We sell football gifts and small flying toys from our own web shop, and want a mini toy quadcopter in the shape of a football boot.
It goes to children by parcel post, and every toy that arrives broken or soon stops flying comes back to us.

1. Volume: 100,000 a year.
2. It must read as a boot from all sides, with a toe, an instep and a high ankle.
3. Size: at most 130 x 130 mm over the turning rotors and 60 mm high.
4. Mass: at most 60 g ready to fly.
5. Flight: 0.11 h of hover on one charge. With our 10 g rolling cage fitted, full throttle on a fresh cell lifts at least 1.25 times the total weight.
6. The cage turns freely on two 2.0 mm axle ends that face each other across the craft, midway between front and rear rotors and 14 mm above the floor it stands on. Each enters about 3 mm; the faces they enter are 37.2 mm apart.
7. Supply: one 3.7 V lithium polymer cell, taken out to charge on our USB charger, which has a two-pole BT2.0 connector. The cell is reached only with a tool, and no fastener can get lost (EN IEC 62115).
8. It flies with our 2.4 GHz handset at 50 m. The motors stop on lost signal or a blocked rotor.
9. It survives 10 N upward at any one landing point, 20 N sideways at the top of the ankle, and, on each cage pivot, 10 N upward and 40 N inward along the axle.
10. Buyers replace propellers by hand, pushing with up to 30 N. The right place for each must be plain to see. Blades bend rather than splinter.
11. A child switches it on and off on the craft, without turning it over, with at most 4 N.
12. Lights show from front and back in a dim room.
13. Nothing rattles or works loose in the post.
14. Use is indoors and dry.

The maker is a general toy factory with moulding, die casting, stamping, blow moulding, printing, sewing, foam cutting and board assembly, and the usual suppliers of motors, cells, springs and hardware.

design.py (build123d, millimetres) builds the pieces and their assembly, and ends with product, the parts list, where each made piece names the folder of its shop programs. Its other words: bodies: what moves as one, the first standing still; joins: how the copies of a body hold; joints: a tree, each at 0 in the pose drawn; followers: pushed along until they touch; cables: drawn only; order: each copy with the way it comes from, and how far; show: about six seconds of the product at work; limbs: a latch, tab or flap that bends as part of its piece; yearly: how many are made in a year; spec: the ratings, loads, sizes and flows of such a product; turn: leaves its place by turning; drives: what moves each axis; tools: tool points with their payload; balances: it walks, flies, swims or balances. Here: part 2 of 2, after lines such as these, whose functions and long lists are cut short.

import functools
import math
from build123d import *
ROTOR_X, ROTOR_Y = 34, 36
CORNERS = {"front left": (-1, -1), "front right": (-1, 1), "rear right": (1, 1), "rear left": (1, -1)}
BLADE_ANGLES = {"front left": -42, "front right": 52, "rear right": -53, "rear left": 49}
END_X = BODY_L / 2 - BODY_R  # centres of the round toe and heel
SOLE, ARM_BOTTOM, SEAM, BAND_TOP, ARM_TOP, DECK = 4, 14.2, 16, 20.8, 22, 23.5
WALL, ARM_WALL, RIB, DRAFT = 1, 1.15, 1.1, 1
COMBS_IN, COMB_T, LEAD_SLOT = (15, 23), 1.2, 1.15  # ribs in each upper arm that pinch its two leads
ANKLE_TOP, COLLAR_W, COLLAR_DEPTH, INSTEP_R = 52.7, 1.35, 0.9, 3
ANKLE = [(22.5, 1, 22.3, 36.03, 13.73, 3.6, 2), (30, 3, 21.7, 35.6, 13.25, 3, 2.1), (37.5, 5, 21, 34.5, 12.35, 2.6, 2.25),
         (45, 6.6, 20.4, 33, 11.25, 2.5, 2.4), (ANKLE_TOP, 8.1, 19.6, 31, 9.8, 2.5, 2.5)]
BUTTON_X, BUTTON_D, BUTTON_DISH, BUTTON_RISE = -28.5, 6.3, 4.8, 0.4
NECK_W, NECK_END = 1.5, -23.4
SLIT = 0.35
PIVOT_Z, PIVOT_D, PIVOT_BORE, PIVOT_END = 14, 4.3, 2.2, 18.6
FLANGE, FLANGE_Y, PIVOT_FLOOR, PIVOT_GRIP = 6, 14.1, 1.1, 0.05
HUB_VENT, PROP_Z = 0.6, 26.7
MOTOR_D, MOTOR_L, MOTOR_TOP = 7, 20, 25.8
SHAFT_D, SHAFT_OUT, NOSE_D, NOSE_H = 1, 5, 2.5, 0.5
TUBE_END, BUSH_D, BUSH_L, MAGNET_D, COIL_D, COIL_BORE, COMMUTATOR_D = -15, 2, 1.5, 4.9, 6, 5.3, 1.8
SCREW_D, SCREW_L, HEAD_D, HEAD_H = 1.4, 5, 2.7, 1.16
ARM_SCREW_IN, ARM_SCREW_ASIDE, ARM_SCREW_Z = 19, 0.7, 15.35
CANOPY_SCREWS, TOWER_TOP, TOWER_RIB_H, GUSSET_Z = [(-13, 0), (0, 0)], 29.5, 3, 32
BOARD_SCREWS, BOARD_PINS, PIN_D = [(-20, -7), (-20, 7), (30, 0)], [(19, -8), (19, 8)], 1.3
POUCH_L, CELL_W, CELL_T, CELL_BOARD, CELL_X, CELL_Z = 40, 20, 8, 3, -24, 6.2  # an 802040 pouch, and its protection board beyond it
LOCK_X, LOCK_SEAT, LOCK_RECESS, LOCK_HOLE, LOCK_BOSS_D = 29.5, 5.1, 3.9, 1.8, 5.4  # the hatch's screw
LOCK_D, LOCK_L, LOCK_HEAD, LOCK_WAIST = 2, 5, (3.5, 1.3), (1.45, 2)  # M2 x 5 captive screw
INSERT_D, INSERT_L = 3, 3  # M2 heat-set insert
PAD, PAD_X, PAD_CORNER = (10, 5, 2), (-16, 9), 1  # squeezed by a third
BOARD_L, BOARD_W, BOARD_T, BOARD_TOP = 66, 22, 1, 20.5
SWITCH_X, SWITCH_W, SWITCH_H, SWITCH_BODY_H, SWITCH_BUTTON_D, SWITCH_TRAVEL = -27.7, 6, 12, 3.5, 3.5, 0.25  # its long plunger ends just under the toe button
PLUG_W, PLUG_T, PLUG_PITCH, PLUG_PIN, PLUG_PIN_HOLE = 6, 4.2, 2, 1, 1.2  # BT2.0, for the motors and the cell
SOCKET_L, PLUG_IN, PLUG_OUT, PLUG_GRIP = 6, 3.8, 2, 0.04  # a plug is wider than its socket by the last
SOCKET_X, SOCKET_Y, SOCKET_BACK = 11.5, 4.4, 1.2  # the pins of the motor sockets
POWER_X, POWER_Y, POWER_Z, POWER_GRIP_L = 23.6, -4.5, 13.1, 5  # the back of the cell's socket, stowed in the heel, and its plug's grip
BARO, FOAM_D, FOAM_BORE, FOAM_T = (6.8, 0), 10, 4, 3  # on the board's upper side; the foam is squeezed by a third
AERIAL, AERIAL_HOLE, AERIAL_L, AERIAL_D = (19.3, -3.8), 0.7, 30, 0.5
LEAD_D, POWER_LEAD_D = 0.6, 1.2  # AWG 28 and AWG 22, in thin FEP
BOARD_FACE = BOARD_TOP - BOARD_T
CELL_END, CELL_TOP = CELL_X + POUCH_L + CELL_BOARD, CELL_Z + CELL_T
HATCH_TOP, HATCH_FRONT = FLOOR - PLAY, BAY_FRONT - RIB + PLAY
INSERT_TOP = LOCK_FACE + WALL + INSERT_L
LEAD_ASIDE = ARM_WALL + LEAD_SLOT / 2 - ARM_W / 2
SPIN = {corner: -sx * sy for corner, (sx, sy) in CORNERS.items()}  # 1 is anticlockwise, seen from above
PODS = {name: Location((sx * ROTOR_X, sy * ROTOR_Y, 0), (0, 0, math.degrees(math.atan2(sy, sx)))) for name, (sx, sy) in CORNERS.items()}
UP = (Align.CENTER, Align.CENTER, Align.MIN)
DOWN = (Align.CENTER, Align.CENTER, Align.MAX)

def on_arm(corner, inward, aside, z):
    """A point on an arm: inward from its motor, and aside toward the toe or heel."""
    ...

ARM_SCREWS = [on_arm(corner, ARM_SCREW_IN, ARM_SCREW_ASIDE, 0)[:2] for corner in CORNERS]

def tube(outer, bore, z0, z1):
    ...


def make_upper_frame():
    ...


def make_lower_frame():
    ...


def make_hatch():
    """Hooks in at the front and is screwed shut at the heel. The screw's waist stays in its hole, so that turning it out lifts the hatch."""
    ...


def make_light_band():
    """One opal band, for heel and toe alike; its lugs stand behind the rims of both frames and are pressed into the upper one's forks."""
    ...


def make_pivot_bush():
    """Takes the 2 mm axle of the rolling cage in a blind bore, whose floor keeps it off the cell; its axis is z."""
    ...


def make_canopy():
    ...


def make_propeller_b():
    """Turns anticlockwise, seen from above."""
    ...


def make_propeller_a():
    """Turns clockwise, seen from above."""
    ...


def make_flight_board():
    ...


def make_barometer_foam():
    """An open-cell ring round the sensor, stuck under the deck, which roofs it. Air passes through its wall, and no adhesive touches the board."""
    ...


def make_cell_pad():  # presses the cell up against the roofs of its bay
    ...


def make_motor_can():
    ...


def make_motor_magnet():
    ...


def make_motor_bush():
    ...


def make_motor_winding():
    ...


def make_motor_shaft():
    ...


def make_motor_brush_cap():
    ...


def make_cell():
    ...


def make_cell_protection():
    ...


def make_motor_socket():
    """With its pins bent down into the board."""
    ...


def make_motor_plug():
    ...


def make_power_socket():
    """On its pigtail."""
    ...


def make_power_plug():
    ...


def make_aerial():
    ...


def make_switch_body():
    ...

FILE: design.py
def make_switch_button():
    with BuildPart() as button:
        with Locations((0, 0, SWITCH_H)):
            Cylinder(SWITCH_BUTTON_D / 2, SWITCH_H - SWITCH_BODY_H + 0.8, align=DOWN)
        chamfer(button.faces().sort_by(Axis.Z)[-1].edges(), 0.15)
    return button.part


def make_screw():
    with BuildPart() as screw:
        Cylinder(HEAD_D / 2, HEAD_H, align=UP)
        fillet(screw.edges().group_by(Axis.Z)[-1], 0.5)
        Cylinder(SCREW_D / 2, SCREW_L - 1.1, align=DOWN)
        with Locations((0, 0, -SCREW_L)):
            Cone(0.15, SCREW_D / 2, 1.1, align=UP)
        with Locations((0, 0, HEAD_H)):
            with PolarLocations(0, 2, angular_range=180):
                Box(1.5, 0.35, 1.3, mode=Mode.SUBTRACT)
    return screw.part


def make_hatch_screw():
    (head_d, head_h), (waist_d, waist_l) = LOCK_HEAD, LOCK_WAIST
    with BuildPart() as screw:
        with Locations((0, 0, -waist_l)):
            Cylinder(LOCK_D / 2, LOCK_L - waist_l, align=DOWN)
        chamfer(screw.edges().group_by(Axis.Z)[0], 0.25)
        Cylinder(waist_d / 2, waist_l, align=DOWN)
        Cylinder(head_d / 2, head_h, align=UP)
        fillet(screw.edges().group_by(Axis.Z)[-1], 0.6)
        with Locations((0, 0, head_h)):
            with PolarLocations(0, 2, angular_range=180):
                Box(2, 0.45, 1.8, mode=Mode.SUBTRACT)
    return screw.part


def make_hatch_insert():
    return tube(INSERT_D, LOCK_D, -INSERT_L, 0)


if __name__ == "__main__":
    band, bush, screw, propeller_a, propeller_b = make_light_band(), make_pivot_bush(), make_screw(), make_propeller_a(), make_propeller_b()
    pad = make_cell_pad()
    can, magnet, motor_bush, brush_cap = make_motor_can(), make_motor_magnet(), make_motor_bush(), make_motor_brush_cap()
    shaft, winding, motor_socket, motor_plug = make_motor_shaft(), make_motor_winding(), make_motor_socket(), make_motor_plug()
    flipped = (180, 0, 0)
    motors = [pod * Location((0, 0, MOTOR_TOP)) for pod in PODS.values()]
    hubs = {name: Location((sx * ROTOR_X, sy * ROTOR_Y, PROP_Z), (0, 0, BLADE_ANGLES[name])) for name, (sx, sy) in CORNERS.items()}
    sockets = [Location((sx * SOCKET_X, sy * (SOCKET_Y - SOCKET_BACK), BOARD_FACE - PLUG_T / 2), (180, 0, 90 + 90 * sy)) for sx, sy in CORNERS.values()]
    assembly = Compound(children=[
        Location() * make_upper_frame(),  # Upper frame-1
        Location() * make_lower_frame(),  # Lower frame-1
        Location() * make_canopy(),  # Canopy-1
        Location() * make_hatch(),  # Hatch-1
        *[Location((0, 0, 0), (0, 0, turn)) * band for turn in (180, 0)],  # Light band
        *[Location((0, side * FLANGE_Y, PIVOT_Z), (-90 * side, 0, 0)) * bush for side in (-1, 1)],  # Pivot bush
        *[hubs[name] * propeller_a for name in ("front left", "rear right")],  # Propeller A
        *[hubs[name] * propeller_b for name in ("front right", "rear left")],  # Propeller B
        *[place * can for place in motors],  # Motor can
        *[place * magnet for place in motors],  # Motor magnet
        *[place * Location((0, 0, z)) * motor_bush for z in (NOSE_H - BUSH_L, TUBE_END) for place in motors],  # Motor bush
        *[place * brush_cap for place in motors],  # Motor brush cap
        *[place * shaft for place in motors],  # Motor shaft
        *[place * winding for place in motors],  # Motor winding
        Location((0, 0, BOARD_TOP), flipped) * make_flight_board(),  # Flight board-1
        Location((*BARO, DECK - WALL), flipped) * make_barometer_foam(),  # Barometer foam-1
        Location((SWITCH_X, 0, BOARD_TOP)) * make_switch_body(),  # Switch body-1
        Location((SWITCH_X, 0, BOARD_TOP)) * make_switch_button(),  # Switch button-1
        *[place * motor_socket for place in sockets],  # Motor socket
        *[place * motor_plug for place in sockets],  # Motor plug
        Location((POWER_X, POWER_Y, POWER_Z)) * make_power_socket(),  # Power socket-1
        Location((POWER_X, POWER_Y, POWER_Z)) * make_power_plug(),  # Power plug-1
        Location((*AERIAL, BOARD_FACE)) * make_aerial(),  # Aerial-1
        Location((CELL_X, 0, CELL_Z)) * make_cell(),  # Cell-1
        Location((CELL_X, 0, CELL_Z)) * make_cell_protection(),  # Cell protection-1
        *[Location((x, 0, HATCH_TOP)) * pad for x in PAD_X],  # Cell pad
        *[Location((x, y, TOWER_TOP - WALL), flipped) * screw for x, y in CANOPY_SCREWS],  # Screw
        *[Location((x, y, BOARD_FACE), flipped) * screw for x, y in BOARD_SCREWS],  # Screw
        *[Location((x, y, ARM_SCREW_Z), flipped) * screw for x, y in ARM_SCREWS],  # Screw
        Location((LOCK_X, 0, INSERT_TOP)) * make_hatch_insert(),  # Hatch insert-1
        Location((LOCK_X, 0, LOCK_SEAT), flipped) * make_hatch_screw(),  # Hatch screw-1
    ])

MOTOR = ("720 brushed coreless drone motor, 3.7 V 1.4 A, 48000 rpm, can 7 x 20, 1 mm shaft, AWG 28 leads; "
         "in sets of two clockwise (red plus, blue) and two anticlockwise (white plus, black)")
CELL = "lithium polymer pouch cell 802040, 3.7 V, 500 mAh, 25C, with protection board and thermistor, 43 long at most, AWG 22 leads"  # charged outside the craft
SWITCH = "gull-wing tact switch 6 x 6 x 12, 2.6 N, 12 V 50 mA"
BLACK = "#2e2e33 plastic"
ROTORS = {"front left": "Propeller A-1", "front right": "Propeller B-1", "rear right": "Propeller A-2", "rear left": "Propeller B-2"}
FOUR = range(1, 5)
NECK_MIDDLE, BUTTON_SWING = [NECK_END - 1, 0, 35.25], 3.6  # the swing ends where the switch bottoms; the neck has no play


def lead(d, colour, way):
    return {"d": d, "finish": f"{colour} plastic", "through": [["frame", list(at), heading] for at, heading in way]}


def motor_lead(corner, pole):
    """From the middle of the brush cap, taut along the can, through the pod's slot and the arm's two combs to the plug. Plus is pin 1 of every socket."""
    (sx, sy), k = CORNERS[corner], math.sqrt(0.5)
    side, bend, cap, run = -sx * sy * pole, 1.85, MOTOR_TOP - MOTOR_L, SEAM + 2
    inward, pair, rise = [-sx * k, -sy * k, 0], side * LEAD_D / 2, MOTOR_D / 2 + LEAD_D / 2 + 0.1
    way = [(on_arm(corner, rise - 2 * bend, pair, cap), [0, 0, -1]), (on_arm(corner, rise - bend, pair, cap - bend), inward), (on_arm(corner, rise, pair, cap), [0, 0, 1]),
           (on_arm(corner, rise, pair, run - 2), [0, 0, 1]), (on_arm(corner, rise + 2, pair, run), inward),
           (on_arm(corner, COMBS_IN[0] - 1, LEAD_ASIDE + pair, run), inward), (on_arm(corner, COMBS_IN[1] + 1, LEAD_ASIDE + pair, run), inward),
           ((sx * (SOCKET_X + side * PLUG_PITCH / 2), sy * (SOCKET_Y - SOCKET_BACK + SOCKET_L + PLUG_OUT), BOARD_FACE - PLUG_T / 2), [0, -sy, 0])]
    colour = {(1, 1): "white", (1, -1): "black", (-1, 1): "red", (-1, -1): "blue"}[SPIN[corner], pole]
    return lead(LEAD_D, colour, way)


def cell_lead(side, colour):
    """From the protection board across the hatch, and back over itself into the plug."""
    x, end, bend = POWER_X + side * PLUG_PITCH / 2, POWER_Y + SOCKET_L + POWER_GRIP_L, 3.7
    low = POWER_Z - 2 * bend
    return lead(POWER_LEAD_D, colour, [((CELL_END, CELL_END - x, CELL_Z + 1.5), [1, 0, 0]), ((x, 0, CELL_Z + 0.7), [0, 1, -0.2]), ((x, end, low), [0, 1, 0]),
                                       ((x, end + bend, low + bend), [0, 0, 1]), ((x, end, POWER_Z), [0, -1, 0])])


def pigtail(side, colour):
    """40 long, stowed in one turn round the heel. Drawn out, it hangs the socket 25 below the sole, where fingers pinch both halves."""
    start, pad, back, bend = POWER_X + side * PLUG_PITCH / 2, POWER_X - side * PLUG_PITCH / 2, END_X + 9.9, 3.7
    over, top = 0.75 * (1 + side), BOARD_FACE - bend  # the black lead crosses over the red one
    return lead(POWER_LEAD_D, colour, [((start, POWER_Y, POWER_Z), [0, -1, 0]), (((start + back) / 2, POWER_Y - (back - start) / 2, POWER_Z + over / 2), [1, 0, over / 6]),
                                       ((back, POWER_Y, POWER_Z + over), [0, 1, 0.05]), ((back, bend, POWER_Z + over + 1.2), [0, 1, 0.25]),
                                       (((pad + back) / 2, bend + (back - pad) / 2, top - 0.1 + over * 0.7), [-1, 0, 0.1 - over / 10]),
                                       ((pad, bend, top), [0, -1, 0]), ((pad, 0, BOARD_FACE), [0, 0, 1])])


def motor_parts(k):
    return [f"Motor {part}-{k}" for part in ("can", "magnet", "bush", "brush cap", "shaft", "winding")] + [f"Motor bush-{k + 4}"]


def screws(first, last):
    return [f"Screw-{k}" for k in range(first, last + 1)]


def spin(turns):
    return {corner: 360 * turns * way for corner, way in SPIN.items()}


product = {
    "name": "Shoe-shaped toy quadcopter",
    "yearly": 100000,
    "pieces": {
        "Upper frame": {"folder": "upper_frame", "material": "ABS", "finish": BLACK},
        "Lower frame": {"folder": "lower_frame", "material": "ABS", "finish": BLACK},
        "Canopy": {"folder": "canopy", "material": "ABS", "finish": "#f0eef6 plastic"},
        "Hatch": {"folder": "hatch", "material": "ABS", "finish": BLACK},
        "Light band": {"folder": "light_band", "material": "PC", "finish": "#c4c6dc plastic"},
        "Pivot bush": {"folder": "pivot_bush", "material": "acetal (POM)", "finish": "#f4452c plastic"},
        "Propeller A": {"folder": "propeller_a", "material": "PP", "finish": "#303034 plastic"},
        "Propeller B": {"folder": "propeller_b", "material": "PP", "finish": "#303034 plastic"},
        "Flight board": {"folder": "flight_board", "material": "FR4", "finish": "green"},
        "Barometer foam": {"folder": "barometer_foam", "material": "foam", "finish": "black foam"},
        "Cell pad": {"folder": "cell_pad", "material": "foam", "finish": "black foam"},
        "Motor can": {"bought": MOTOR, "material": "steel, nickel plated", "finish": "nickel", "grams": 1.2},
        "Motor magnet": {"bought": MOTOR, "material": "neodymium magnet", "finish": "dark grey", "grams": 1.35},
        "Motor bush": {"bought": MOTOR, "material": "sintered bronze", "finish": "bronze", "grams": 0.025},
        "Motor brush cap": {"bought": MOTOR, "material": "PA6", "finish": "white plastic", "grams": 0.1},
        "Motor shaft": {"bought": MOTOR, "material": "stainless steel", "finish": "steel", "grams": 0.2},
        "Motor winding": {"bought": MOTOR, "material": "copper", "finish": "copper", "grams": 0.5},
        "Cell": {"bought": CELL, "material": "cell in aluminium foil", "finish": "aluminium", "grams": 12},
        "Cell protection": {"bought": CELL, "material": "polyimide tape over a board", "finish": "yellow", "grams": 0.7},
        "Switch body": {"bought": SWITCH, "material": "PA6", "finish": "black plastic", "grams": 0.25},
        "Switch button": {"bought": SWITCH, "material": "acetal (POM)", "finish": "grey plastic", "grams": 0.12},
        "Motor socket": {"bought": "BT2.0 header, 2 poles, right-angle pins, 9 A", "material": "PA6", "finish": "#e8e2d0 plastic", "grams": 0.17},
        "Motor plug": {"bought": "BT2.0 plug, 2 poles, keyed, 9 A, on the motor's leads with plus on pin 1", "material": "PA6", "finish": "white plastic", "grams": 0.15},
        "Power socket": {"bought": "BT2.0 battery socket, 2 poles, 9 A and 15 A in bursts, on a 40 mm pigtail of AWG 22", "material": "PA6", "finish": "#e8e2d0 plastic", "grams": 0.15},
        "Power plug": {"bought": "BT2.0 battery plug, 2 poles, keyed, with finger grip, 9 A and 15 A in bursts", "material": "PA6", "finish": "white plastic", "grams": 0.2},
        "Aerial": {"bought": "insulated aerial wire 0.5 x 30, a quarter wave at 2.4 GHz", "material": "copper wire in pvc", "finish": "white plastic", "grams": 0.02},
        "Screw": {"bought": "TAPPING 1.4x5"},
        "Hatch insert": {"bought": "INSERT M2x3"},
        "Hatch screw": {"bought": "captive pan head screw M2 x 5, cross recess, waisted shank", "material": "steel", "finish": "zinc steel", "grams": 0.16,
                        "threads": [{"male": True, "d": LOCK_D, "pitch": 0.4, "from": [0, 0, -LOCK_WAIST[1]], "to": [0, 0, -LOCK_L]}]},
    },
    "bodies": {"frame": ["Upper frame-1"], "switch button": ["Switch button-1"],
               **{f"{corner} rotor": [f"Motor shaft-{k}", f"Motor winding-{k}", ROTORS[corner]] for k, corner in zip(FOUR, CORNERS)}},
    "joins": [*[[f"Motor can-{k}", frame, "press"] for k in FOUR for frame in ("Upper frame-1", "Lower frame-1")], ["Lower frame-1", "Upper frame-1", "snap"],
              *[[f"Motor brush cap-{k}", "Lower frame-1", "press"] for k in FOUR],  # the cup's ribs grip its rim as they grip the can
              *[[f"{piece}-{k}", frame, "press"] for piece, frame in (("Light band", "Upper frame-1"), ("Pivot bush", "Lower frame-1")) for k in (1, 2)],
              ["Hatch insert-1", "Lower frame-1", "press"],  # heat-set
              *[[ROTORS[corner], f"Motor shaft-{k}", "press"] for k, corner in zip(FOUR, CORNERS)],
              *[[f"Motor socket-{k}", "Flight board-1", "solder"] for k in FOUR],
              *[[f"Motor plug-{k}", f"Motor socket-{k}", "press"] for k in FOUR],
              ["Power plug-1", "Power socket-1", "press"], ["Switch body-1", "Flight board-1", "solder"],
              ["Aerial-1", "Flight board-1", "solder"], ["Cell protection-1", "Cell-1", "solder"],
              ["Barometer foam-1", "Upper frame-1", "glue"], ["Cell pad-1", "Hatch-1", "glue"], ["Cell pad-2", "Hatch-1", "glue"]],  # self-adhesive
    "joints": [*[{"name": corner, "type": "hinge", "on": "frame", "moves": f"{corner} rotor", "at": [sx * ROTOR_X, sy * ROTOR_Y, MOTOR_TOP], "axis": [0, 0, 1]}
                 for corner, (sx, sy) in CORNERS.items()],
               {"name": "switch", "type": "slide", "on": "frame", "moves": "switch button", "at": [SWITCH_X, 0, BOARD_TOP + SWITCH_H], "axis": [0, 0, -1], "range": [0, SWITCH_TRAVEL]}],
    # Only the round button and its stem bend down, not the wall in the corners of their box
    "limbs": [{"name": "power button", "of": "Canopy-1", "at": NECK_MIDDLE, "axis": [0, -1, 0], "range": [0, BUTTON_SWING],
               "box": [[BUTTON_X - BUTTON_D / 2 - SLIT / 2, -BUTTON_D / 2 - SLIT / 2, TOWER_TOP], [NECK_MIDDLE[0], BUTTON_D / 2 + SLIT / 2, 37]]}],
    "followers": [{"joint": "switch", "between": ["Switch button-1", "power button"], "toward": -1}],
    # Direct drive: 0.72 mN m per ampere and 0.86 ohm give 0.9 mN m at 1.4 A and 32,000 rpm, and 3 mN m stalled.
    # A rotor lifts about 22 g at full throttle, and the craft hovers at 26,000 rpm and 1.05 A a motor.
    "drives": [{"joint": corner, "by": [f"Motor can-{k}", f"Motor shaft-{k}"], "rated": 0.0009, "peak": 0.003, "speed": 192000, "brake": False} for k, corner in zip(FOUR, CORNERS)],
    "tools": [{"on": "Lower frame-1", "at": [0, 0, PIVOT_Z], "payload_kg": 0.01}],  # the rolling cage, an accessory on the two pivots
    "balances": True,  # it flies
    # Rails: VBAT, 3.7 V and 5.6 A, from the cell through its protection board, its leads, the BT2.0 pair, the pigtail at J1 and the 8 A fuse F1;
    #        +3V0, 40 mA, from regulator U1, for controller U2, inertial sensor U3, barometer U4 and receiver U5.
    # Motors, 1.4 A each and 4.3 A blocked, on 9 A plugs: front left on J2 by Q1, front right on J3 by Q2, rear right on J4 by Q3, rear left on J5 by Q4,
    #        two leads each. All four sockets are wired alike; the motor's own hand sets the way it turns.
    # Each motor has a 10 milliohm shunt (R19 to R22) on an analogue input of U2, which starts the motors on a ramp and turns all four off
    #        when one takes over 2.5 A (25 mV) for 0.1 s. By then its winding is 8 K warmer and its leads 2 K.
    #        Four blocked at once draw 12 A from a full cell through its 0.11 ohm with the wiring, which cell, plug and fuse bear for that time.
    #        At part throttle, from 30% duty up, U2 also turns them off when one takes over three quarters of a blocked rotor's current at that duty for 0.5 s.
    #        When one stays under 30% duty, which is too little to fly, U2 turns them off after 1 s.
    # Lamps D5 to D8 run from VBAT by Q5. The aerial is a quarter-wave wire on U5. There are no brakes or encoders.
    # The toe button presses SW1, on which U2 turns all four gates off and sleeps; pull-downs keep them off. The next press wakes it.
    "cables": [*[motor_lead(corner, pole) for corner in CORNERS for pole in (1, -1)],
               *[way(side, colour) for way in (cell_lead, pigtail) for side, colour in ((-1, "red"), (1, "black"))]],
    "order": [
        {"put": ["Upper frame-1"]},
        {"put": ["Canopy-1"], "from": [0, 0, 1], "travel": 15},
        {"put": [*screws(1, 2), "Barometer foam-1"], "from": [0, 0, -1], "travel": 20},
        *[{"put": motor_parts(k), "from": [0, 0, -1], "travel": 20} for k in FOUR],
        {"group": "board", "steps": [
            {"put": ["Flight board-1"]},
            {"put": ["Switch body-1", "Switch button-1"], "from": [0, 0, 1], "travel": 5},
            {"put": ["Aerial-1"], "from": [0, 0, 1], "travel": 5},
            {"put": [f"Motor socket-{k}" for k in FOUR], "from": [0, 0, -1], "travel": 8}]},
        {"put": ["@board"], "from": [0, 0, -1], "travel": 50},
        {"put": screws(3, 5), "from": [0, 0, -1], "travel": 20},
        # With each plug its leads are drawn taut and pressed into the pod's slot and the combs
        *[{"put": [f"Motor plug-{k}"], "path": [[0, sy * (PLUG_IN + 0.2), 0], [0, 0, -20]]} for k, (_, sy) in zip(FOUR, CORNERS.values())],
        {"put": ["Light band-1", "Light band-2"], "from": [0, 0, -1], "travel": 20},
        {"group": "sole", "steps": [{"put": ["Lower frame-1"]}, {"put": ["Pivot bush-1", "Pivot bush-2", "Hatch insert-1"], "from": [0, 0, 1], "travel": 10}]},
        {"put": ["@sole"], "from": [0, 0, -1], "travel": 20},
        {"put": screws(6, 9), "from": [0, 0, -1], "travel": 20},
        {"group": "plugged", "steps": [{"put": ["Power socket-1"]}, {"put": ["Power plug-1"], "from": [0, 1, 0], "travel": 8}]},  # outside the craft
        {"put": ["@plugged"], "from": [0, 0, -1], "travel": 30},
        {"put": ["Cell-1", "Cell protection-1"], "from": [0, 0, -1], "travel": 20},
        {"group": "hatch", "steps": [{"put": ["Hatch-1"]}, {"put": ["Cell pad-1", "Cell pad-2"], "from": [0, 0, 1], "travel": 5}]},
        {"put": ["@hatch"], "turn": {"at": [HATCH_FRONT, 0, SOLE], "axis": [0, 1, 0], "angle": 13}, "path": [[2.2, 0, -0.5], [0, 0, -12]]},
        {"put": ["Hatch screw-1"], "from": [0, 0, -1], "travel": 10},
        {"put": list(ROTORS.values()), "from": [0, 0, 1], "travel": 30},
    ],
    "show": [{"move": {"power button": BUTTON_SWING}, "seconds": 0.5}, {"move": {"power button": 0}, "light": True, "seconds": 0.4},
             {"move": spin(2), "light": True, "seconds": 1.5}, {"move": spin(14), "light": True, "seconds": 3, "steady": True}, {"move": spin(15), "light": True, "seconds": 1}],
    "spec": {"size": [None, None, ANKLE_TOP], "grams": 57, "volts": 3.7, "run_hours": 0.095,
             "loads": [{"on": "Lower frame-1", "newtons": 10, "way": [0, 0, 1], "at": [ROTOR_X, ROTOR_Y, 0]},  # a hard landing on one foot
                       {"on": "Canopy-1", "newtons": 20, "way": [0, 1, 0], "at": [ANKLE[-1][2], -ANKLE[-1][4], ANKLE_TOP - 1]},  # a knock on the ankle
                       {"on": "Pivot bush-1", "newtons": 10, "way": [0, 0, 1], "at": [0, -PIVOT_END, PIVOT_Z]},  # a landing on the cage
                       {"on": "Pivot bush-2", "newtons": 40, "way": [0, -1, 0], "at": [0, FLANGE_Y + PIVOT_FLOOR, PIVOT_Z]},  # its axle, in a knock from the side
                       {"on": "Motor can-3", "newtons": 30, "way": [0, 0, -1], "at": [ROTOR_X, ROTOR_Y, MOTOR_TOP]}]},  # a spare propeller pressed on
}
